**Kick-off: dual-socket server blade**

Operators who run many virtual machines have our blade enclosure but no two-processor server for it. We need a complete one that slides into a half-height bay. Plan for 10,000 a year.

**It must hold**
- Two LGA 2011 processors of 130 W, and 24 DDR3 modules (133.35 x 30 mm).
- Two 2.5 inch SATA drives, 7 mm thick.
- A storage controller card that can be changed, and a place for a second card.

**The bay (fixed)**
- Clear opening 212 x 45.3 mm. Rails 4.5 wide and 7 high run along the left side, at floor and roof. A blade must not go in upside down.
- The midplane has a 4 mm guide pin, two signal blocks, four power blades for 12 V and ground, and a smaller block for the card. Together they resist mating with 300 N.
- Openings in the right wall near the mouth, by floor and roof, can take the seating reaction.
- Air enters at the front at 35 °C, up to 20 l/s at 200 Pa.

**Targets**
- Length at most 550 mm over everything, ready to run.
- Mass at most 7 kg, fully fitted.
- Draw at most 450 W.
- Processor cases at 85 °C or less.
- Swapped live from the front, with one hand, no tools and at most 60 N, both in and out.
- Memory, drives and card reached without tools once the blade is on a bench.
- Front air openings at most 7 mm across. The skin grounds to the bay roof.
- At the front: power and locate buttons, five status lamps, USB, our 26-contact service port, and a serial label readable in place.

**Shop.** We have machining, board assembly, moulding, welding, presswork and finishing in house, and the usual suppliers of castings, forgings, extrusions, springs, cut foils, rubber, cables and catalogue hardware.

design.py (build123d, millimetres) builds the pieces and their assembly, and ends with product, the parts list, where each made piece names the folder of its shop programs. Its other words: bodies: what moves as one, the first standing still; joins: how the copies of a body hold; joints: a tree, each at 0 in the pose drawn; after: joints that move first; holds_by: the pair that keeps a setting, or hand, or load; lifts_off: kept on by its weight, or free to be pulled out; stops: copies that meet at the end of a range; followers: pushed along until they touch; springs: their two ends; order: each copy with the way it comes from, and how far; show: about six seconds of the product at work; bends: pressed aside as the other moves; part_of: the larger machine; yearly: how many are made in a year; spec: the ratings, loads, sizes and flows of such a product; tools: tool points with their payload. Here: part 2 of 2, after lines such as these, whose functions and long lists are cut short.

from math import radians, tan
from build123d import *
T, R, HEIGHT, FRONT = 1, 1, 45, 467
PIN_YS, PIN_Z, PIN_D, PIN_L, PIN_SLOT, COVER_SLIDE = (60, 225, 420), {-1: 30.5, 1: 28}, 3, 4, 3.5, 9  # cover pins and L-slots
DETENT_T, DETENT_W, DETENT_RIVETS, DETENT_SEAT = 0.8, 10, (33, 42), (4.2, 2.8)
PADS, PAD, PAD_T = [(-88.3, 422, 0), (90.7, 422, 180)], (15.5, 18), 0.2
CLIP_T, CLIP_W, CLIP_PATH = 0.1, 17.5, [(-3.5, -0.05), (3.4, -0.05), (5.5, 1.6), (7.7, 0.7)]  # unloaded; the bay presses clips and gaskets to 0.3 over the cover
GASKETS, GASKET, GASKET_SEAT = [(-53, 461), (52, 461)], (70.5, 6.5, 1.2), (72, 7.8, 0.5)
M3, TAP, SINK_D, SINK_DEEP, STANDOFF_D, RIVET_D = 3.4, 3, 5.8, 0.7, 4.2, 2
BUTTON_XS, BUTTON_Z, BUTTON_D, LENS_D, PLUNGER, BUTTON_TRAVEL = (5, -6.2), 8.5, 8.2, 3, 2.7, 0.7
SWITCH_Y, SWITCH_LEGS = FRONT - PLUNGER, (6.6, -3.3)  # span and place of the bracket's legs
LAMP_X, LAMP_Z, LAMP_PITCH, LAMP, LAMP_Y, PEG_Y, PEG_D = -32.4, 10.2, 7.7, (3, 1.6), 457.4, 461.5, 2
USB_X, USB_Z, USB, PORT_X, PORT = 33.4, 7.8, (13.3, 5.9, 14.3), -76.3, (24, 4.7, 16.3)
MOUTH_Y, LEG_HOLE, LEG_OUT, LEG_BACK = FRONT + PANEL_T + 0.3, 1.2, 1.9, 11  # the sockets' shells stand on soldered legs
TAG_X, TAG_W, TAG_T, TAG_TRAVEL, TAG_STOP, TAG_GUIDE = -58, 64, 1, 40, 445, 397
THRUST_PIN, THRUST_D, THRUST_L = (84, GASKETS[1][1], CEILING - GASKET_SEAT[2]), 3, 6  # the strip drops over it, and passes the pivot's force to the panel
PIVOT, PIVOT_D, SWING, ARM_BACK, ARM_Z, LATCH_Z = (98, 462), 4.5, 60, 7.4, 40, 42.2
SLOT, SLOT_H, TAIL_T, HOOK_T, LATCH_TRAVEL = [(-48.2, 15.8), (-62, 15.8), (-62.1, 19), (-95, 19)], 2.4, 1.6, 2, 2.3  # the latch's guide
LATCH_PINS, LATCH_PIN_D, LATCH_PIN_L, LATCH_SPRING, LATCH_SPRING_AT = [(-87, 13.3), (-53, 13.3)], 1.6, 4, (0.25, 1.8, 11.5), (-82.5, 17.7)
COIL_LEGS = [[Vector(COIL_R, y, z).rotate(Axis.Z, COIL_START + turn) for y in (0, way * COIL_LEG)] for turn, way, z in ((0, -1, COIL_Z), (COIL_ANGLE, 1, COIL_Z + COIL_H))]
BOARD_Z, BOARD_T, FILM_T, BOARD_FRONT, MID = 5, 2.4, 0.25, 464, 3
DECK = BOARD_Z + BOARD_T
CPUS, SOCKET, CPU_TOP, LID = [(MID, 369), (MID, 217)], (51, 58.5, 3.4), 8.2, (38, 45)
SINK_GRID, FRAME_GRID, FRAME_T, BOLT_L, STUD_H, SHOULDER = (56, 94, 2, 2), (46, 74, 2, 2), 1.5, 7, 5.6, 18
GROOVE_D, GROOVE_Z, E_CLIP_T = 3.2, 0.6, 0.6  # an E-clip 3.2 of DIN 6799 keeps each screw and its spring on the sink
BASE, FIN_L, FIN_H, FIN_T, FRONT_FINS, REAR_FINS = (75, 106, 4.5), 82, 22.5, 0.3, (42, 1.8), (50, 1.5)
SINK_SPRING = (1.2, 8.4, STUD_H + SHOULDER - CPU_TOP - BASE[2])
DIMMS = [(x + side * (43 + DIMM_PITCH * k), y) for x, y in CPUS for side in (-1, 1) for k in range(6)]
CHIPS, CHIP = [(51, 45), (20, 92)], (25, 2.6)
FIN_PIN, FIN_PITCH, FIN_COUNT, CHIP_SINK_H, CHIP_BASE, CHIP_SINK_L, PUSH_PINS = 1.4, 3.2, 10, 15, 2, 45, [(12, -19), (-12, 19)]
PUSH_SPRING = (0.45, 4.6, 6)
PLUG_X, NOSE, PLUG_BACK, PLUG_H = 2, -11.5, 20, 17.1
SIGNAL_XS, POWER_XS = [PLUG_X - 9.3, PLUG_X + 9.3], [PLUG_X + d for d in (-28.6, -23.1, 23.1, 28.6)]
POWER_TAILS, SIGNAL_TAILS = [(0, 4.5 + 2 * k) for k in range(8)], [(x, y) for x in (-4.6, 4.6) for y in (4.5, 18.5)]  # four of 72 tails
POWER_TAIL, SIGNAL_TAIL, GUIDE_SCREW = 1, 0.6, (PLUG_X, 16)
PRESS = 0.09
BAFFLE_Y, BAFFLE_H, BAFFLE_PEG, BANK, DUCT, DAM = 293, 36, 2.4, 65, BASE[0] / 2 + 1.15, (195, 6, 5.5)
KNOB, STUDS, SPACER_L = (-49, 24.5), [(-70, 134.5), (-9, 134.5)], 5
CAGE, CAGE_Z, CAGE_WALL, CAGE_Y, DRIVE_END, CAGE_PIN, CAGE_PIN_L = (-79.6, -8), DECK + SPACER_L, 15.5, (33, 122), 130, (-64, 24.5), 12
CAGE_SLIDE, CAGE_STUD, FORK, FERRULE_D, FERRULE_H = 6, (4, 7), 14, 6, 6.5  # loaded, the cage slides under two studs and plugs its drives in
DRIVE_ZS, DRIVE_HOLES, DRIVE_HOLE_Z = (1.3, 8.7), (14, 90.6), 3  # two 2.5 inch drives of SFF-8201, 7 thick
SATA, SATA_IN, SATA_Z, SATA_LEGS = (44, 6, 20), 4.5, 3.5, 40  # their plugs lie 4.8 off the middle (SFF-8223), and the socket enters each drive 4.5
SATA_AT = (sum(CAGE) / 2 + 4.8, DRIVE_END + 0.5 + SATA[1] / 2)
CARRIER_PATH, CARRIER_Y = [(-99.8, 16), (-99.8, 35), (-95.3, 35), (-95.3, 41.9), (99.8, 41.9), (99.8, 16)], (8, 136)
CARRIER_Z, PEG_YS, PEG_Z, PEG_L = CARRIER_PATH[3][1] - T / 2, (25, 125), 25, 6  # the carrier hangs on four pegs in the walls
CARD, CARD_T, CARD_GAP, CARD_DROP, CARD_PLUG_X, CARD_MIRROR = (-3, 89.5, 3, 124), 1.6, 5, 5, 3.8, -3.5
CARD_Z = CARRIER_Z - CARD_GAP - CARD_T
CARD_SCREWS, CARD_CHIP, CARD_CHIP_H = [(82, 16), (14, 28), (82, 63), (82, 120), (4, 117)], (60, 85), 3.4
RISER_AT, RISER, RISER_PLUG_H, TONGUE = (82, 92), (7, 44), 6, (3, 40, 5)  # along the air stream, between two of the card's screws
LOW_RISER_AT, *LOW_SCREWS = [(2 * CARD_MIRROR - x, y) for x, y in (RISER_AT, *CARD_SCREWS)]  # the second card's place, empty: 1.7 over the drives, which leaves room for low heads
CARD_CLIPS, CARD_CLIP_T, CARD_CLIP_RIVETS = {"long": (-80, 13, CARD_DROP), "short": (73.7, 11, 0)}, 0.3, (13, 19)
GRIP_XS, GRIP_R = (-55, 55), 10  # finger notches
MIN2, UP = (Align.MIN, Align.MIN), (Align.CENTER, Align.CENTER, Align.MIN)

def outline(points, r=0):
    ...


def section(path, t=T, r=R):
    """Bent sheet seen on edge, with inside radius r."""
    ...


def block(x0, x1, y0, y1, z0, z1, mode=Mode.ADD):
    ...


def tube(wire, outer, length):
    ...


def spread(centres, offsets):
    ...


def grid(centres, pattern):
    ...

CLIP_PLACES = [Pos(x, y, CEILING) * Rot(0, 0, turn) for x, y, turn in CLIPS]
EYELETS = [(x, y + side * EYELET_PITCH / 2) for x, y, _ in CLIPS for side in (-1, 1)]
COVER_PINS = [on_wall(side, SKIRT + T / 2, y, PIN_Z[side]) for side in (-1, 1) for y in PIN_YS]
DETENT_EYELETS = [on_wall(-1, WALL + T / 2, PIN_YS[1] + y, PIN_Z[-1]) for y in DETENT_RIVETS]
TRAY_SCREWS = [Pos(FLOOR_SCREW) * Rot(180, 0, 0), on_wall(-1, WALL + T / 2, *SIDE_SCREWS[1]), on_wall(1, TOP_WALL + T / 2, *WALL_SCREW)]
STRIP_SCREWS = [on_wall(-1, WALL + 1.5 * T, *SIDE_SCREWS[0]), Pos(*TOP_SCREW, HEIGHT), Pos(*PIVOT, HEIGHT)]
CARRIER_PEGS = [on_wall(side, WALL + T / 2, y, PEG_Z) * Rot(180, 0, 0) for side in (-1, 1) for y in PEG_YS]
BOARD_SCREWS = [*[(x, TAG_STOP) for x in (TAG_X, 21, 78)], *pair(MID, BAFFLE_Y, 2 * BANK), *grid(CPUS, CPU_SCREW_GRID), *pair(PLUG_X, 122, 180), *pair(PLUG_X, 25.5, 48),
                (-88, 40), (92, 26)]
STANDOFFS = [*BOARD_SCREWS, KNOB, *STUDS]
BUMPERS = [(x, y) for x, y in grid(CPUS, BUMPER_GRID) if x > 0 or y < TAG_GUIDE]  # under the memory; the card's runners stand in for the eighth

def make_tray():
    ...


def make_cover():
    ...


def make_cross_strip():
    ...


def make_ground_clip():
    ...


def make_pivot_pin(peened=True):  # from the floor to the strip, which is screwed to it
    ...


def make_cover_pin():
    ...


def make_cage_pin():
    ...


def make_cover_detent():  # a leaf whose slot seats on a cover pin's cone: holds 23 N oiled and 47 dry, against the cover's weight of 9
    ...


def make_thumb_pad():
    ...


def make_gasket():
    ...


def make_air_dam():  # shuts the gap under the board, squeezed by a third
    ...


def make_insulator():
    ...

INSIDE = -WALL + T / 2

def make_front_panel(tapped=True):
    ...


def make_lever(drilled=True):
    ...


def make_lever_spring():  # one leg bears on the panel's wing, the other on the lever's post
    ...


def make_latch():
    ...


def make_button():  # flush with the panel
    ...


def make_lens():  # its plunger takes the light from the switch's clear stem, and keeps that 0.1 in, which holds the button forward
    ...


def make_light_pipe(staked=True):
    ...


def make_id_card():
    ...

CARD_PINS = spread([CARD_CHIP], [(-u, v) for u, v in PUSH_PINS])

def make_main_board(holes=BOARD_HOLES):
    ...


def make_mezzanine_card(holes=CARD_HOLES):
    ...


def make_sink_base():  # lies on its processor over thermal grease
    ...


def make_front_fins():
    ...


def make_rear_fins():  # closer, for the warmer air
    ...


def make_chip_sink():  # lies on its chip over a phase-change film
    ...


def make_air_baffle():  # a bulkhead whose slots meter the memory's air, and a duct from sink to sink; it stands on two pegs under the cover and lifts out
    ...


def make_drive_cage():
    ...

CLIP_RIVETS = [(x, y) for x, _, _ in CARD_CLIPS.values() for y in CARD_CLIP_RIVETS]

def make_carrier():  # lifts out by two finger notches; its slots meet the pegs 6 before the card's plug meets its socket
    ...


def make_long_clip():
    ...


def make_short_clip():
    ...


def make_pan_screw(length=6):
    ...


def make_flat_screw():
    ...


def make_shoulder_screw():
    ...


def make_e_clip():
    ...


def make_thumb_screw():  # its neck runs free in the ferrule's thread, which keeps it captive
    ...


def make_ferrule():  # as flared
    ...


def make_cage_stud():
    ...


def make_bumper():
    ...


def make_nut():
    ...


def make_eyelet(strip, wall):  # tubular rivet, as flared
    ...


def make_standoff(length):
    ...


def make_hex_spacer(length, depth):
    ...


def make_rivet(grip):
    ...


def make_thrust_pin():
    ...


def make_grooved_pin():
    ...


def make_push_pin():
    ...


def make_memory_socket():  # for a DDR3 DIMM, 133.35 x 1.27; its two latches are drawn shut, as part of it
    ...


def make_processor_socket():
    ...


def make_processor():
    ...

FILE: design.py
def make_loading_frame():  # frame, shut load plate and its two levers, as one
    with BuildPart() as frame:
        with BuildSketch():
            RectangleRounded(66, 103, 4)
            Rectangle(SOCKET[0] + 1, SOCKET[1] + 1, mode=Mode.SUBTRACT)
            with GridLocations(0, 86, 1, 2):
                RectangleRounded(46, 20, 2, mode=Mode.SUBTRACT)
            with GridLocations(*FRAME_GRID):
                Circle(4.5)
                Circle(M3 / 2, mode=Mode.SUBTRACT)
        extrude(amount=FRAME_T)
        with BuildSketch(Plane.XZ):
            add(section([(-28, FRAME_T), (-28, 6.7), (28, 6.7), (28, FRAME_T)], 1.2))
        extrude(amount=31, both=True)
        Box(LID[0] + 0.6, LID[1] + 0.6, 20, mode=Mode.SUBTRACT)
        with Locations((0, 0, FRAME_T + 0.9)), GridLocations(62, 0, 2, 1):
            Cylinder(1, 76, rotation=(90, 0, 0))
        with GridLocations(*SINK_GRID):  # M4 studs of the narrow LGA 2011 pattern
            Cylinder(3.5, STUD_H, align=UP)
            Hole(2)
    return frame.part


def make_backplate():
    with BuildPart() as plate:
        with BuildSketch():
            RectangleRounded(64, 84, 4)
            RectangleRounded(28, 52, 3, mode=Mode.SUBTRACT)
        extrude(amount=-2.5)
        with GridLocations(*FRAME_GRID):
            Cylinder(TAP / 2, BOLT_L, align=UP)
    return plate.part


def make_chip(height=CHIP[1]):
    with BuildPart() as chip:
        Box(CHIP[0], CHIP[0], 1.6, align=UP)
        Box(CHIP[0] - 6, CHIP[0] - 6, height, align=UP)
    return chip.part


def tails(places, d, length):
    with Locations(*[(x, y, -length) for x, y in places]):
        Cylinder((d + PRESS) / 2, length, align=UP)


def legs(y, span):
    with Locations(*[(x, y, -BOARD_T) for x in (-span / 2, span / 2)]):
        Cylinder(LEG_HOLE / 2 - 0.1, BOARD_T, align=UP)


def make_signal_block(rows=12):
    bottom, top = -4.9, -4.9 + rows * 1.85 - 0.2
    with BuildPart() as plug:
        block(-5.55, 5.55, NOSE, -0.3, bottom, top)
        block(-5.55, 5.55, -0.3, PLUG_BACK, 0, top - 0.6)
        with BuildSketch(Plane.XZ.offset(-NOSE)), Locations((0, (bottom + top) / 2)), GridLocations(1.85, 1.8, 6, rows):
            Rectangle(0.8, 0.9)
        extrude(amount=-3, mode=Mode.SUBTRACT)
        with BuildSketch(Plane.XY.offset(top)):
            with Locations((0, NOSE / 2 + 1)), GridLocations(3.7, 0, 3, 1):
                Rectangle(2.4, -NOSE - 5)
            with Locations((0, 5)), GridLocations(1.85, 0, 5, 1):  # seams between the wafers
                Rectangle(0.4, 10)
        extrude(amount=-1.2, mode=Mode.SUBTRACT)
        tails(SIGNAL_TAILS, SIGNAL_TAIL, 1.6)
    return plug.part


def make_power_wafer():  # all four alike: in the midplane the ground blades stand foremost, and the presence pin furthest back
    with BuildPart() as wafer:
        block(-2.7, 2.7, 2, PLUG_BACK, 0, PLUG_H - 0.6)
        with BuildSketch(Plane.XY.offset(-2)):
            add(outline([(-1.5, 0.8), (-1.5, NOSE + 6), (-2.1, NOSE + 5), (-2.1, NOSE + 2.5), (-0.8, NOSE), (0.8, NOSE), (2.1, NOSE + 2.5), (2.1, NOSE + 5), (1.5, NOSE + 6), (1.5, 0.8)]))
        extrude(amount=17.6)
        block(-1.5, 1.5, 0.8, 2, 0, 15.6)
        with BuildSketch(Plane.XZ.offset(-NOSE)), Locations((0, 6.8)), GridLocations(3, 4.4, 2, 4):  # windows of the four twin beams
            Rectangle(1.6, 2)
        extrude(amount=-5, mode=Mode.SUBTRACT)
        tails(POWER_TAILS, POWER_TAIL, BOARD_T)
    return wafer.part


def make_guide_socket():  # with the stiffener that carries blocks and wafers
    with BuildPart() as guide:
        block(-3.7, 3.7, -6.5, -0.3, -4.6, PLUG_H)
        block(-3.7, 3.7, -0.3, PLUG_BACK, 0, PLUG_H)
        block(-32, 32, 10, PLUG_BACK + 1, PLUG_H - 0.6, PLUG_H + 0.4)
        block(-32, 32, PLUG_BACK, PLUG_BACK + 1, 6, PLUG_H)
        with Locations(*[Pos(0, -6.5, z) * Rot(90, 0, 0) for z in (-4.6, 7.6, 14.2)]):
            CounterSinkHole(2.05, 2.6, 12)
        with Locations((0, GUIDE_SCREW[1])):
            Hole(TAP / 2, 6)
    return guide.part


def make_riser_plug():
    with BuildPart() as plug:
        Box(*RISER, RISER_PLUG_H, align=UP)
        Box(*TONGUE[:2], RISER_PLUG_H + TONGUE[2], align=UP)
        chamfer(plug.edges().group_by(Axis.Z)[-1], 0.8)
    return plug.part


def make_riser_socket(drop=0):
    height = CARD_Z - drop - RISER_PLUG_H - DECK
    with BuildPart() as socket:
        Box(*RISER, height, align=UP)
        with Locations((0, 0, height)):
            Box(TONGUE[0] + 0.2, TONGUE[1] + 0.2, 2 * TONGUE[2] + 1, mode=Mode.SUBTRACT)
        chamfer(socket.faces().sort_by(Axis.Z)[-1].inner_wires()[0].edges(), 1.2)
    return socket.part


def make_drive_socket():  # two SATA receptacles, stacked
    tip = DRIVE_END - SATA_IN - SATA_AT[1]
    with BuildPart() as socket:
        Box(*SATA, align=UP)
        with BuildSketch(Plane.XZ), Locations(*[(0, SPACER_L + z + SATA_Z) for z in DRIVE_ZS]):
            Rectangle(40.4, 3.4)
            Rectangle(36, 1.4, mode=Mode.SUBTRACT)
        extrude(amount=-tip)
        chamfer([edge for face in socket.faces().group_by(Axis.Y)[0] for edge in face.inner_wires()[0].edges()], 0.5)
        legs(0, SATA_LEGS)
    return socket.part

def front_socket(size, z, tongue):
    """Shell with its mouth at y = 0 and its middle z over the board."""
    with BuildPart() as socket:
        with BuildSketch(Plane.XZ), Locations((0, z)):
            RectangleRounded(*size[:2], 0.6)
        extrude(amount=size[2])
        with BuildSketch(Plane.XZ), Locations((0, z)):
            Rectangle(size[0] - 0.8, size[1] - 0.8)
            with Locations((0, tongue[2])):
                Rectangle(*tongue[:2], mode=Mode.SUBTRACT)
        extrude(amount=9, mode=Mode.SUBTRACT)
        block(-size[0] / 2 - 2.7, size[0] / 2 + 2.7, -size[2] - 2, -9.5, 0, 0.4)
        legs(-LEG_BACK, size[0] + 2 * LEG_OUT)
    return socket.part


def make_usb_socket():  # USB type A, 12.5 x 5.1, sunk into the board's edge; its tongue lies low, which puts pin 1 toward -x
    return front_socket(USB, USB_Z - DECK, (11.1, 1.8, -1))


def make_service_port():
    return front_socket(PORT, PORT[1] / 2, (19, 1.2, 0.4))


def make_switch():  # a steel bracket behind it, soldered through the board, takes the thumb's force
    span, y = SWITCH_LEGS
    with BuildPart() as switch:
        block(-2.4, 2.4, -3.6 - BUTTON_TRAVEL, -BUTTON_TRAVEL, 0, 2.4)
        block(-span / 2 - 0.6, span / 2 + 0.6, -3.6 - BUTTON_TRAVEL, y + 0.6, 0, 2.4)
        legs(y, span)
        block(-0.55, 0.55, -2.3 - BUTTON_TRAVEL, -BUTTON_TRAVEL, 0.55, 1.65, Mode.SUBTRACT)
    return switch.part


def make_switch_stem():
    with BuildPart() as stem:
        block(-0.5, 0.5, -2.3, 0, 0.6, 1.6)
    return stem.part


def on(places, z, piece, turn=(0, 0, 0)):
    return [Pos(x, y, z) * Rot(*turn) * piece for x, y in places]


if __name__ == "__main__":
    OVER, FORWARD, SWITCHES = (180, 0, 0), (-90, 0, 0), [(x, SWITCH_Y) for x in BUTTON_XS]
    lever_at = Pos(PIVOT)
    flat, pan, pad, pin, chip_sink, push_pin = make_flat_screw(), make_pan_screw(), make_thumb_pad(), make_cover_pin(), make_chip_sink(), make_push_pin()
    push_spring, clip, button, lens = tube(*PUSH_SPRING), make_ground_clip(), make_button(), make_lens()
    sink_z, chip_z, card_chip_z = DECK + CPU_TOP, DECK + CHIP[1], CARD_Z - CARD_CHIP_H
    assembly = Compound(children=[
        Location() * make_tray(),  # Tray-1
        *on(STANDOFFS, 0, make_standoff(BOARD_Z)),  # Standoff
        Pos(TAG_X, TAG_GUIDE) * make_standoff(BOARD_Z - 1),  # Card guide-1
        *[place * make_standoff(PEG_L) for place in CARRIER_PEGS],  # Carrier peg
        Pos(0, 0, T) * make_insulator(),  # Insulator-1
        *on(BUMPERS, T + FILM_T, make_bumper(), OVER),  # Bumper
        Pos(MID - 0.7, BAFFLE_Y - 5.5, T + FILM_T) * make_air_dam(),  # Air dam-1
        Pos(INSIDE, PIN_YS[1], PIN_Z[-1]) * make_cover_detent(),  # Cover detent-1
        *[place * make_eyelet(DETENT_T, 0.5) for place in DETENT_EYELETS],  # Detent rivet
        lever_at * Rot(*OVER) * make_pivot_pin(),  # Pivot pin-1
        Pos(TAG_X, TAG_STOP, T + FILM_T) * make_id_card(),  # ID card-1
        Pos(0, 0, BOARD_Z) * make_main_board(),  # Main board-1
        *on(BOARD_SCREWS, DECK, pan),  # Board screw
        *on(DIMMS, DECK, make_memory_socket()),  # Memory socket
        *on(CPUS, DECK, make_processor_socket()),  # Processor socket
        *on(CPUS, DECK, make_processor()),  # Processor
        *on(CPUS, DECK, make_loading_frame()),  # Loading frame
        *on(CPUS, BOARD_Z, make_backplate()),  # Backplate
        *on(grid(CPUS, FRAME_GRID), DECK + FRAME_T, make_nut()),  # Frame nut
        *on(CPUS, sink_z, make_sink_base()),  # Heat sink base
        Pos(*CPUS[0], sink_z + BASE[2]) * make_front_fins(),  # Front fins-1
        Pos(*CPUS[1], sink_z + BASE[2]) * make_rear_fins(),  # Rear fins-1
        *on(grid(CPUS, SINK_GRID), sink_z + BASE[2], tube(*SINK_SPRING)),  # Sink spring
        *on(grid(CPUS, SINK_GRID), DECK + STUD_H, make_shoulder_screw()),  # Shoulder screw
        *on(grid(CPUS, SINK_GRID), DECK + STUD_H + GROOVE_Z, make_e_clip()),  # Screw clip
        Pos(*CHIPS[0], DECK) * make_chip(),  # Network chip-1
        Pos(*CHIPS[1], DECK) * make_chip(),  # Chipset-1
        Pos(*CARD_CHIP, CARD_Z) * Rot(*OVER) * make_chip(CARD_CHIP_H),  # Storage chip-1
        *on(CHIPS, chip_z, chip_sink) + on([CARD_CHIP], card_chip_z, chip_sink, OVER),  # Chip heat sink
        *on(spread(CHIPS, PUSH_PINS), chip_z, push_pin) + on(CARD_PINS, card_chip_z, push_pin, OVER),  # Push pin
        *on(spread(CHIPS, PUSH_PINS), chip_z + CHIP_BASE, push_spring) + on(CARD_PINS, card_chip_z - CHIP_BASE, push_spring, OVER),  # Push pin spring
        *on([(x, 0) for x in SIGNAL_XS], DECK, make_signal_block()),  # Signal block
        *on([(x, 0) for x in POWER_XS], DECK, make_power_wafer()),  # Power wafer
        Pos(PLUG_X, 0, DECK) * make_guide_socket(),  # Guide socket-1
        Pos(*GUIDE_SCREW, BOARD_Z - T) * Rot(*OVER) * make_pan_screw(8),  # Guide screw-1
        Pos(USB_X, MOUTH_Y, DECK) * make_usb_socket(),  # USB socket-1
        Pos(PORT_X, MOUTH_Y, DECK) * make_service_port(),  # Service port-1
        *on(SWITCHES, DECK, make_switch()),  # Switch
        *on(SWITCHES, DECK, make_switch_stem()),  # Switch stem
        Pos(LAMP_X, PEG_Y, DECK) * make_light_pipe(),  # Light pipe-1
        Pos(MID, BAFFLE_Y, DECK) * make_air_baffle(),  # Air baffle-1
        Pos(*SATA_AT, DECK) * make_drive_socket(),  # Drive socket-1
        Pos(*KNOB, DECK) * make_hex_spacer(SPACER_L, 3.5),  # Cage spacer-1
        *on(STUDS, DECK, tube(3.4, 10, SPACER_L)),  # Stud spacer
        Pos(0, 0, CAGE_Z) * make_drive_cage(),  # Drive cage-1
        Pos(*CAGE_PIN, CAGE_Z) * Rot(*OVER) * make_cage_pin(),  # Cage pin-1
        *on(STUDS, CAGE_Z, make_cage_stud()),  # Cage stud
        Pos(*KNOB, CAGE_Z) * make_ferrule(),  # Ferrule-1
        Pos(*KNOB, CAGE_Z) * make_thumb_screw(),  # Thumb screw-1
        Location() * make_carrier(),  # Carrier-1
        *on([(x, CARRIER_Y[1] - GRIP_R - 1) for x in GRIP_XS], CARRIER_Z + T, pad, (0, 0, -90)),  # Carrier grip
        Pos(CARD_CLIPS["long"][0], 0, CARRIER_Z) * make_long_clip(),  # Long clip-1
        Pos(CARD_CLIPS["short"][0], 0, CARRIER_Z) * make_short_clip(),  # Short clip-1
        *on(CLIP_RIVETS, CARRIER_Z + T, make_rivet(T + CARD_CLIP_T)),  # Clip rivet
        *on(CARD_SCREWS, CARRIER_Z + T, make_standoff(CARD_GAP + T), OVER),  # Card standoff
        *on(LOW_SCREWS, CARRIER_Z + T, make_standoff(CARD_GAP + CARD_DROP + T), OVER),  # Long standoff
        Pos(0, 0, CARD_Z) * make_mezzanine_card(),  # Mezzanine card-1
        *on(CARD_SCREWS, CARD_Z, pan, OVER),  # Card screw
        Pos(CARD_PLUG_X, 0.5, CARD_Z) * Rot(0, 180, 0) * make_signal_block(6),  # Card signal block-1
        Pos(*RISER_AT, DECK) * make_riser_socket(),  # Riser socket-1
        Pos(*LOW_RISER_AT, DECK) * make_riser_socket(CARD_DROP),  # Low riser socket-1
        Pos(*RISER_AT, CARD_Z) * Rot(*OVER) * make_riser_plug(),  # Riser plug-1
        Pos(0, FRONT, 0) * make_front_panel(),  # Front panel-1
        Pos(THRUST_PIN) * Pos(0, 0, T - 0.1 - THRUST_L) * make_thrust_pin(),  # Thrust pin-1
        *[Pos(x, FRONT, BUTTON_Z) * Rot(*FORWARD) * button for x in BUTTON_XS],  # Button
        *[Pos(x, FRONT, BUTTON_Z) * Rot(*FORWARD) * lens for x in BUTTON_XS],  # Lens
        lever_at * make_lever(),  # Lever-1
        lever_at * make_lever_spring(),  # Lever spring-1
        lever_at * make_latch(),  # Latch-1
        lever_at * Pos(*LATCH_SPRING_AT, LATCH_Z) * Rot(0, 90, 0) * tube(*LATCH_SPRING),  # Latch spring-1
        *on(spread([PIVOT], LATCH_PINS), ARM_Z + 0.1, make_grooved_pin(), OVER),  # Latch pin
        Location() * make_cross_strip(),  # Cross strip-1
        *[place * flat for place in TRAY_SCREWS + STRIP_SCREWS],  # Panel screw
        *on(GASKETS, HEIGHT - GASKET_SEAT[2], make_gasket()),  # Gasket
        Location() * make_cover(),  # Cover-1
        *[place * pin for place in COVER_PINS],  # Cover pin
        *[place * clip for place in CLIP_PLACES],  # Ground clip
        *on(EYELETS, HEIGHT, make_eyelet(CLIP_T, 0.25)),  # Tubular rivet
        *[Pos(x, y, HEIGHT) * Rot(0, 0, turn) * pad for x, y, turn in PADS],  # Thumb pad
    ])


def copies(name, count, first=1):
    return [f"{name}-{k}" for k in range(first, first + count)]


def made(folder, material, finish, **more):
    return {"folder": folder, "material": material, "finish": finish, **more}


def bought(name, material, finish, grams, *threads, **more):
    return {"bought": name, "material": material, "finish": finish, "grams": grams, **({"threads": list(threads)} if threads else {}), **more}


def thread(male, z0, z1, d=3, at=(0, 0)):
    return {"male": male, "d": d, "pitch": {3: 0.5, 4: 0.7}[d], "from": [*at, z0], "to": [*at, z1]}


def put(names, way=(0, 0, 1), travel=50):
    return {"put": names if isinstance(names, list) else [names], "from": list(way), "travel": travel}


def group(name, *steps):
    return {"group": name, "steps": list(steps)}


STEEL, SPRING, WIRE = "galvanised steel DX51D", "stainless spring steel 301", "cold-heading steel C10C"
ZINC, GREEN, BLACK, GREY = "zinc steel", "#58b030 plastic", "black plastic", "#7d828c plastic"
DOWN, LEFT, RIGHT, AHEAD, BEHIND = (0, 0, -1), (-1, 0, 0), (1, 0, 0), (0, 1, 0), (0, -1, 0)
SWITCH = "illuminated side-push switch with bracket, middle travel, makes at 0.5 of 0.8 mm, 3.5 N, 12 V 50 mA"
KEYS = [(1, "power"), (2, "identify")]
SOLDERED = [*copies("Memory socket", 24), *copies("Processor socket", 2), "Network chip-1", "Chipset-1", "USB socket-1", "Service port-1", "Riser socket-1",
            "Low riser socket-1", "Drive socket-1"]
PRESSED = [*copies("Signal block", 2), *copies("Power wafer", 4)]
FLOOR_STUDS = [*copies("Standoff", len(STANDOFFS)), "Card guide-1"]
CARRIER_STUDS = copies("Card standoff", len(CARD_SCREWS)) + copies("Long standoff", len(LOW_SCREWS))
FIXED_TIP, MOVING_TIP = (list(Vector(PIVOT) + tip) for _, tip in COIL_LEGS)
SPRING_X, SPRING_Y = PIVOT[0] + LATCH_SPRING_AT[0], PIVOT[1] + LATCH_SPRING_AT[1]

product = {
    "name": "Dual-socket server blade",
    "yearly": 10000,
    "part_of": "blade enclosure",
    "pieces": {
        "Tray": made("tray", STEEL, ZINC),
        "Cover": made("cover", STEEL, ZINC),
        "Cross strip": made("cross_strip", STEEL, ZINC),
        "Drive cage": made("drive_cage", STEEL, ZINC),
        "Carrier": made("carrier", STEEL, ZINC),
        "Pivot pin": made("pivot_pin", WIRE, ZINC, set=True),
        "Cover pin": made("cover_pin", WIRE, ZINC, set=True),
        "Cage pin": made("cage_pin", WIRE, ZINC, set=True),
        "Ground clip": made("ground_clip", SPRING, "stainless steel", flexible=True),
        "Cover detent": made("cover_detent", SPRING, "stainless steel", flexible=True),
        "Long clip": made("long_clip", SPRING, "stainless steel", flexible=True),
        "Short clip": made("short_clip", SPRING, "stainless steel", flexible=True),
        "Thumb pad": made("thumb_pad", "PC V0", GREEN),
        "Carrier grip": made("thumb_pad", "PC V0", GREEN),
        "Gasket": made("gasket", "foam", "#b0a698 plastic"),  # foam under conductive fabric
        "Air dam": made("air_dam", "foam", BLACK),  # flame-retardant polyurethane foam
        "Insulator": made("insulator", "PC V0", BLACK),
        "Front panel": made("front_panel", "zinc", "black paint"),
        "Lever": made("lever", "zinc", "black paint"),
        "Latch": made("latch", "acetal (POM)", GREEN),
        "Lever spring": made("lever_spring", "spring steel", "steel"),
        "Latch spring": made("latch_spring", "spring steel", "steel"),
        "Button": made("button", "PC-ABS V0", BLACK),
        "Lens": made("lens", "PC V0", "clear"),
        "Light pipe": made("light_pipe", "PC V0", "clear", set=True),
        "ID card": made("id_card", "PC-ABS V0", GREEN, flexible=True),
        "Air baffle": made("air_baffle", "PC-ABS V0", BLACK),
        "Main board": made("main_board", "FR4", "#0f5c40 plastic"),
        "Mezzanine card": made("mezzanine_card", "FR4", "#0f5c40 plastic"),
        "Heat sink base": made("sink_base", "copper", "copper"),
        "Front fins": made("front_fins", "aluminium 1050-H14", "nickel"),
        "Rear fins": made("rear_fins", "copper", "copper"),
        "Sink spring": made("sink_spring", "spring steel", "steel"),
        "Chip heat sink": made("chip_sink", "aluminium 6063-T6", "aluminium"),
        "Push pin spring": made("push_pin_spring", "stainless steel 304", "stainless steel"),
        "Standoff": {"bought": "STANDOFF M3x5"},
        "Card guide": {"bought": "STANDOFF M3x4"},
        **{name: {"bought": "STANDOFF M3x6"} for name in ("Card standoff", "Carrier peg")},
        "Long standoff": {"bought": "STANDOFF M3x11"},
        **{name: {"bought": "ISO7045 M3x6"} for name in ("Board screw", "Card screw")},
        "Guide screw": {"bought": "ISO7045 M3x8"},
        "Screw clip": {"bought": "DIN6799 3.2"},
        "Bumper": {"bought": "FOOT 10x4"},
        "Frame nut": {"bought": "ISO4032 M3"},
        "Clip rivet": {"bought": "RIVET 2x1.3"},
        "Panel screw": bought("flat head chassis screw M3 x 6, 120 degrees, with locking patch", "steel", ZINC, 0.35, thread(True, -SINK_DEEP, -6)),
        "Cage stud": bought("low head shoulder screw 4 x 1.3, M3 x 12", "steel", ZINC, 1.1, thread(True, 0, -12)),
        "Stud spacer": bought("round spacer 10 x 3.2 x 5", "steel", ZINC, 2.8),
        "Thumb screw": bought("captive thumb screw M3, green knob", "steel", GREEN, 1.4, thread(True, 0, -3)),
        "Ferrule": bought("flare-in ferrule for a captive screw M3", "steel", "nickel", 1.2, thread(False, FERRULE_H, FERRULE_H - 2), set=True),
        "Shoulder screw": bought("captive heat sink shoulder screw 5 x 18, M4, grooved", "steel", "nickel", 4.6, thread(True, 0, -4, 4)),
        "Cage spacer": bought("male-female hexagon standoff M3 x 5 + 6", "brass", "nickel", 1.2, thread(True, 0, -6), thread(False, SPACER_L, SPACER_L - 3.5)),
        "Thrust pin": bought("grooved pin 3 x 6, steel, ISO 8740", "mild steel", ZINC, 0.33),
        "Tubular rivet": bought("tubular rivet 3 x 0.25 x 2, DIN 7340, steel", "steel", ZINC, 0.05, set=True),
        "Detent rivet": bought("tubular rivet 3 x 0.5 x 2.5, DIN 7340, steel", "steel", ZINC, 0.1, set=True),
        "Latch pin": bought("grooved pin 1.6 x 4, round head, steel, ISO 8746", "mild steel", ZINC, 0.09),
        "Push pin": bought("heat sink push pin 3 x 18", "PA6", GREY, 0.2, flexible=True),
        "Memory socket": bought("DDR3 DIMM socket, 240 contacts", "PA6-GF30", "#cfc8b8 plastic", 9),
        "Processor socket": bought("LGA 2011 socket", "PA6-GF30", BLACK, 18),
        "Processor": bought("processor LGA 2011, 130 W", "copper", "nickel", 45),
        "Loading frame": bought("LGA 2011 narrow loading mechanism", "stainless steel 304", "stainless steel", 52,
                                *[thread(False, STUD_H, 0, 4, at) for at in grid([(0, 0)], SINK_GRID)]),
        "Backplate": bought("LGA 2011 backplate with four studs, insulated", "steel", ZINC, 75, *[thread(True, BOLT_L, 0, 3, at) for at in grid([(0, 0)], FRAME_GRID)]),
        "Network chip": bought("dual 10 Gbit network chip, BGA 25 x 25, 7 W", "copper", "nickel", 5),
        "Chipset": bought("chipset, BGA 25 x 25, 8 W", "copper", "nickel", 5),
        "Storage chip": bought("SAS controller chip, BGA 25 x 25, 6 W", "copper", "nickel", 6),
        "Signal block": bought("midplane signal connector 6 x 12, press-fit", "PBT-GF30", GREY, 9),

        "Card signal block": bought("midplane signal connector 6 x 6, press-fit", "PBT-GF30", GREY, 5),
        "Power wafer": bought("midplane power connector, 4 contacts, 40 A, press-fit", "PBT-GF30", "#55565c plastic", 5),
        "Guide socket": bought("midplane guide socket for a 4 mm pin, with stiffener", "zinc", "#8a8c92 paint", 22, thread(False, 0, 6, 3, (0, GUIDE_SCREW[1]))),
        "Riser socket": bought("mezzanine connector, high socket, 80 contacts", "PA6-GF30", BLACK, 9),
        "Low riser socket": bought("mezzanine connector, low socket, 80 contacts", "PA6-GF30", BLACK, 7),
        "Drive socket": bought("two SATA receptacles of 22 contacts, stacked, right angle, with board locks", "PA6-GF30", BLACK, 9),
        "Riser plug": bought("mezzanine connector, plug, 80 contacts", "PA6-GF30", BLACK, 4),
        "USB socket": bought("USB 2.0 type A socket, mid-mount, reverse", "steel", "nickel", 2),
        "Service port": bought("service port socket for video and USB, 26 contacts", "steel", "nickel", 4),
        "Switch": bought(SWITCH, "PA6", BLACK, 0.2),
        "Switch stem": bought(SWITCH, "PC", "clear", 0.01),
    },
    "bodies": {
        "frame": ["Tray-1"],
        "lever": ["Lever-1", "Lever spring-1", "Latch spring-1", *copies("Latch pin", 2)],
        "latch": ["Latch-1"],
        "cover": ["Cover-1", *copies("Cover pin", 6), *copies("Ground clip", 7), *copies("Tubular rivet", 14), *copies("Thumb pad", 2)],
        "card": ["ID card-1"],
        **{f"{key} button": [f"Button-{k}", f"Lens-{k}"] for k, key in KEYS},
        **{f"{key} switch": [f"Switch stem-{k}"] for k, key in KEYS},
    },
    "joins": [
        *[[name, "Tray-1", "press"] for name in FLOOR_STUDS + copies("Carrier peg", 4)],
        ["Pivot pin-1", "Tray-1", "stake"], ["Cage pin-1", "Drive cage-1", "stake"], ["Ferrule-1", "Drive cage-1", "stake"], ["Insulator-1", "Tray-1", "glue"],
        ["Light pipe-1", "Main board-1", "stake"], ["Thrust pin-1", "Front panel-1", "press"], ["Air baffle-1", "Main board-1", "rests"],
        *[[name, "Insulator-1", "glue"] for name in ["Air dam-1", *copies("Bumper", len(BUMPERS))]],
        *[["Carrier-1", name, "rests"] for name in copies("Carrier peg", 4)],
        *[[name, piece, "stake"] for name in copies("Detent rivet", 2) for piece in ("Tray-1", "Cover detent-1")],
        *[[name, "Cross strip-1", "glue"] for name in copies("Gasket", 2)],
        *[[name, "Cover-1", "stake"] for name in copies("Cover pin", 6)],
        *[[name, piece, "stake"] for k, name in enumerate(copies("Tubular rivet", 14)) for piece in ("Cover-1", f"Ground clip-{k // 2 + 1}")],
        *[[name, "Cover-1", "glue"] for name in copies("Thumb pad", 2)],
        *[[name, "Carrier-1", "glue"] for name in copies("Carrier grip", 2)],
        *[[name, "Carrier-1", "press"] for name in CARRIER_STUDS],
        *[[name, "Main board-1", "solder"] for name in SOLDERED + copies("Switch", 2)],
        *[[name, "Main board-1", "press"] for name in PRESSED],
        ["Storage chip-1", "Mezzanine card-1", "solder"], ["Riser plug-1", "Mezzanine card-1", "solder"], ["Card signal block-1", "Mezzanine card-1", "press"],
        *[[name, "Main board-1", "snap"] for name in copies("Push pin", 4)], *[[name, "Mezzanine card-1", "snap"] for name in copies("Push pin", 2, 5)],
        ["Front fins-1", "Heat sink base-1", "solder"], ["Rear fins-1", "Heat sink base-2", "solder"],
        *[[name, "Lever-1", "press"] for name in copies("Latch pin", 2)],
        *[[f"Button-{k}", f"Lens-{k}", "overmould"] for k, _ in KEYS],
    ],
    "joints": [
        {"name": "lever", "type": "hinge", "on": "frame", "moves": "lever", "at": [*PIVOT, HEIGHT / 2], "axis": DOWN, "range": [0, SWING], "after": {"latch": LATCH_TRAVEL}},
        {"name": "latch", "type": "slide", "on": "lever", "moves": "latch", "at": [SPRING_X, SPRING_Y, LATCH_Z], "axis": LEFT, "range": [0, LATCH_TRAVEL]},
        {"name": "cover", "type": "slide", "on": "frame", "moves": "cover", "at": [0, PIN_YS[1], HEIGHT], "axis": BEHIND, "range": [0, COVER_SLIDE],
         "holds_by": ["Cover detent-1", "Cover pin-2"], "lifts_off": True},  # only at the slide's end: the L-slots hold it down, not its weight
        {"name": "card", "type": "slide", "on": "frame", "moves": "card", "at": [TAG_X, TAG_STOP, 2], "axis": AHEAD, "range": [0, TAG_TRAVEL], "holds_by": ["ID card-1", "Standoff-1"]},
        *[{"name": name, "type": "slide", "on": "frame", "moves": name, "at": [x, FRONT, BUTTON_Z], "axis": BEHIND, "range": [0, BUTTON_TRAVEL]}
          for (_, key), x in zip(KEYS, BUTTON_XS) for name in (f"{key} button", f"{key} switch")],
    ],
    "followers": [{"joint": f"{key} switch", "between": [f"Switch stem-{k}", f"Lens-{k}"], "toward": -1} for k, key in KEYS],
    "stops": [{"joint": joint, "at": at, "between": pair} for joint, at, *pair in [
        ("lever", 0, "Lever-1", "Front panel-1"), ("lever", SWING, "Lever-1", "Front panel-1"),
        ("latch", 0, "Latch-1", "Latch pin-2"), ("latch", LATCH_TRAVEL, "Latch-1", "Latch pin-1"),
        ("cover", 0, "Cover pin-1", "Tray-1"), ("cover", COVER_SLIDE, "Cover pin-1", "Tray-1"),
        ("card", 0, "ID card-1", "Standoff-1"), ("card", TAG_TRAVEL, "ID card-1", "Standoff-1"),
        *[(f"{key} button", 0, f"Button-{k}", "Front panel-1") for k, key in KEYS],
        *[(f"{key} button", BUTTON_TRAVEL, f"Lens-{k}", f"Switch-{k}") for k, key in KEYS]]],
    "bends": [["Cover detent-1", "Cover pin-2"], ["ID card-1", "Standoff-1"]],
    "springs": [{"copy": "Latch spring-1", "from": ["lever", [SPRING_X, SPRING_Y, LATCH_Z]], "to": ["latch", [SPRING_X + LATCH_SPRING[2], SPRING_Y, LATCH_Z]]},
                {"copy": "Lever spring-1", "from": ["frame", FIXED_TIP], "to": ["lever", MOVING_TIP]}],
    "order": [
        put("Tray-1"), put(FLOOR_STUDS, DOWN, 10), put(copies("Carrier peg", 2), LEFT, 10), put(copies("Carrier peg", 2, 3), RIGHT, 10), put("Pivot pin-1"),
        put("Cover detent-1", RIGHT, 20), put(copies("Detent rivet", 2), RIGHT, 10), put("Insulator-1"), put(["Air dam-1", "ID card-1", *copies("Bumper", len(BUMPERS))]),
        group("board", put("Main board-1"), put(SOLDERED), put(["Switch-1", "Switch stem-1"]), put(["Switch-2", "Switch stem-2"]), *map(put, PRESSED), put("Light pipe-1"),
              put("Guide socket-1"), put(copies("Backplate", 2), DOWN), put(copies("Processor", 2)), put(copies("Loading frame", 2)),
              put(copies("Frame nut", 8)), put(copies("Chip heat sink", 2)), put(copies("Push pin spring", 4)), put(copies("Push pin", 4))),
        put("@board"), put("Guide screw-1", DOWN), put(copies("Board screw", len(BOARD_SCREWS)) + copies("Stud spacer", 2) + ["Cage spacer-1"]), put(copies("Cage stud", 2)),
        *[group(f"{end} sink", put(f"Heat sink base-{k + 1}"), put(f"{end} fins-1"), put(copies("Sink spring", 4, 4 * k + 1)), put(copies("Shoulder screw", 4, 4 * k + 1)),
                put(copies("Screw clip", 4, 4 * k + 1), LEFT, 10)) for k, end in enumerate(("Front", "Rear"))],
        put("@Front sink"), put("@Rear sink"), put("Air baffle-1"),
        group("cage", put("Drive cage-1"), put(["Cage pin-1", "Ferrule-1"])), {"put": ["@cage"], "path": [[0, -CAGE_SLIDE, 0], [0, 0, 50]]}, put("Thumb screw-1"),
        *[group(key, put(f"Lens-{k}"), put(f"Button-{k}", AHEAD)) for k, key in KEYS],
        group("panel", put("Front panel-1"), put("Thrust pin-1"), *[put(f"@{key}", BEHIND) for _, key in KEYS]), {"put": ["@panel"], "path": [[0, 12, 0], [0, 0, 50]]},
        put("Panel screw-1", DOWN), put("Panel screw-2", LEFT), put("Panel screw-3", RIGHT),
        group("handle", put("Lever-1"), put("Lever spring-1", (-1, -1, 0), 20), put("Latch spring-1", BEHIND), put("Latch-1", BEHIND), put(copies("Latch pin", 2), DOWN)), put("@handle"),
        group("strip", put("Cross strip-1"), put(copies("Gasket", 2))), put("@strip"), put("Panel screw-4", LEFT), put(copies("Panel screw", 2, 5)),
        group("storage", put("Mezzanine card-1"), put(["Storage chip-1", "Riser plug-1"], DOWN), put("Card signal block-1", DOWN), put("Chip heat sink-3", DOWN),
              put(copies("Push pin spring", 2, 5), DOWN), put(copies("Push pin", 2, 5), DOWN)),
        group("mezzanine", put("Carrier-1"), put(CARRIER_STUDS + copies("Carrier grip", 2)), put(["Long clip-1", "Short clip-1"], DOWN), put(copies("Clip rivet", 4)),
              put("@storage", DOWN), put(copies("Card screw", len(CARD_SCREWS)), DOWN)),
        put("@mezzanine"),
        group("lid", put("Cover-1"), {"put": copies("Ground clip", 3), "path": [[0, 0, -2], [12, 0, 0], [0, 0, -30]]},
              {"put": copies("Ground clip", 4, 4), "path": [[0, 0, -2], [-12, 0, 0], [0, 0, -30]]},
              put(copies("Tubular rivet", 14), DOWN), put(copies("Cover pin", 3), RIGHT), put(copies("Cover pin", 3, 4), LEFT), put(copies("Thumb pad", 2))),
        {"put": ["@lid"], "path": [[0, -COVER_SLIDE, 0], [0, 0, 40]]},
    ],
    "show": [
        {"move": {"latch": LATCH_TRAVEL}, "seconds": 0.4}, {"move": {"lever": SWING}, "seconds": 1.2}, {"move": {"cover": COVER_SLIDE, "card": TAG_TRAVEL}, "seconds": 0.8},
        {"move": {"cover": 0, "card": 0}, "seconds": 0.8}, {"move": {"lever": 0}, "seconds": 1.2}, {"move": {"latch": 0}, "seconds": 0.3},
        {"move": {"power button": BUTTON_TRAVEL}, "seconds": 0.3}, {"move": {"power button": 0}, "light": True, "seconds": 1},
    ],
    "spec": {
        "size": [500, 215, 45.7], "volts": 12, "watts": 400,
        "mates": [["Drive cage-1", "drive 2.5 bay"]],
        "swap": {"pull": AHEAD, "grip": "Lever-1", "release": "latch", "tools": False},
        "air": {"in": AHEAD, "watts": 400, "rise": 20, "m_s": 2},  # 16.7 l/s at about 180 Pa, 7.4 of them through the processors' fins
        "loads": [{"joint": "lever", "newtons": 50}],
    },
}
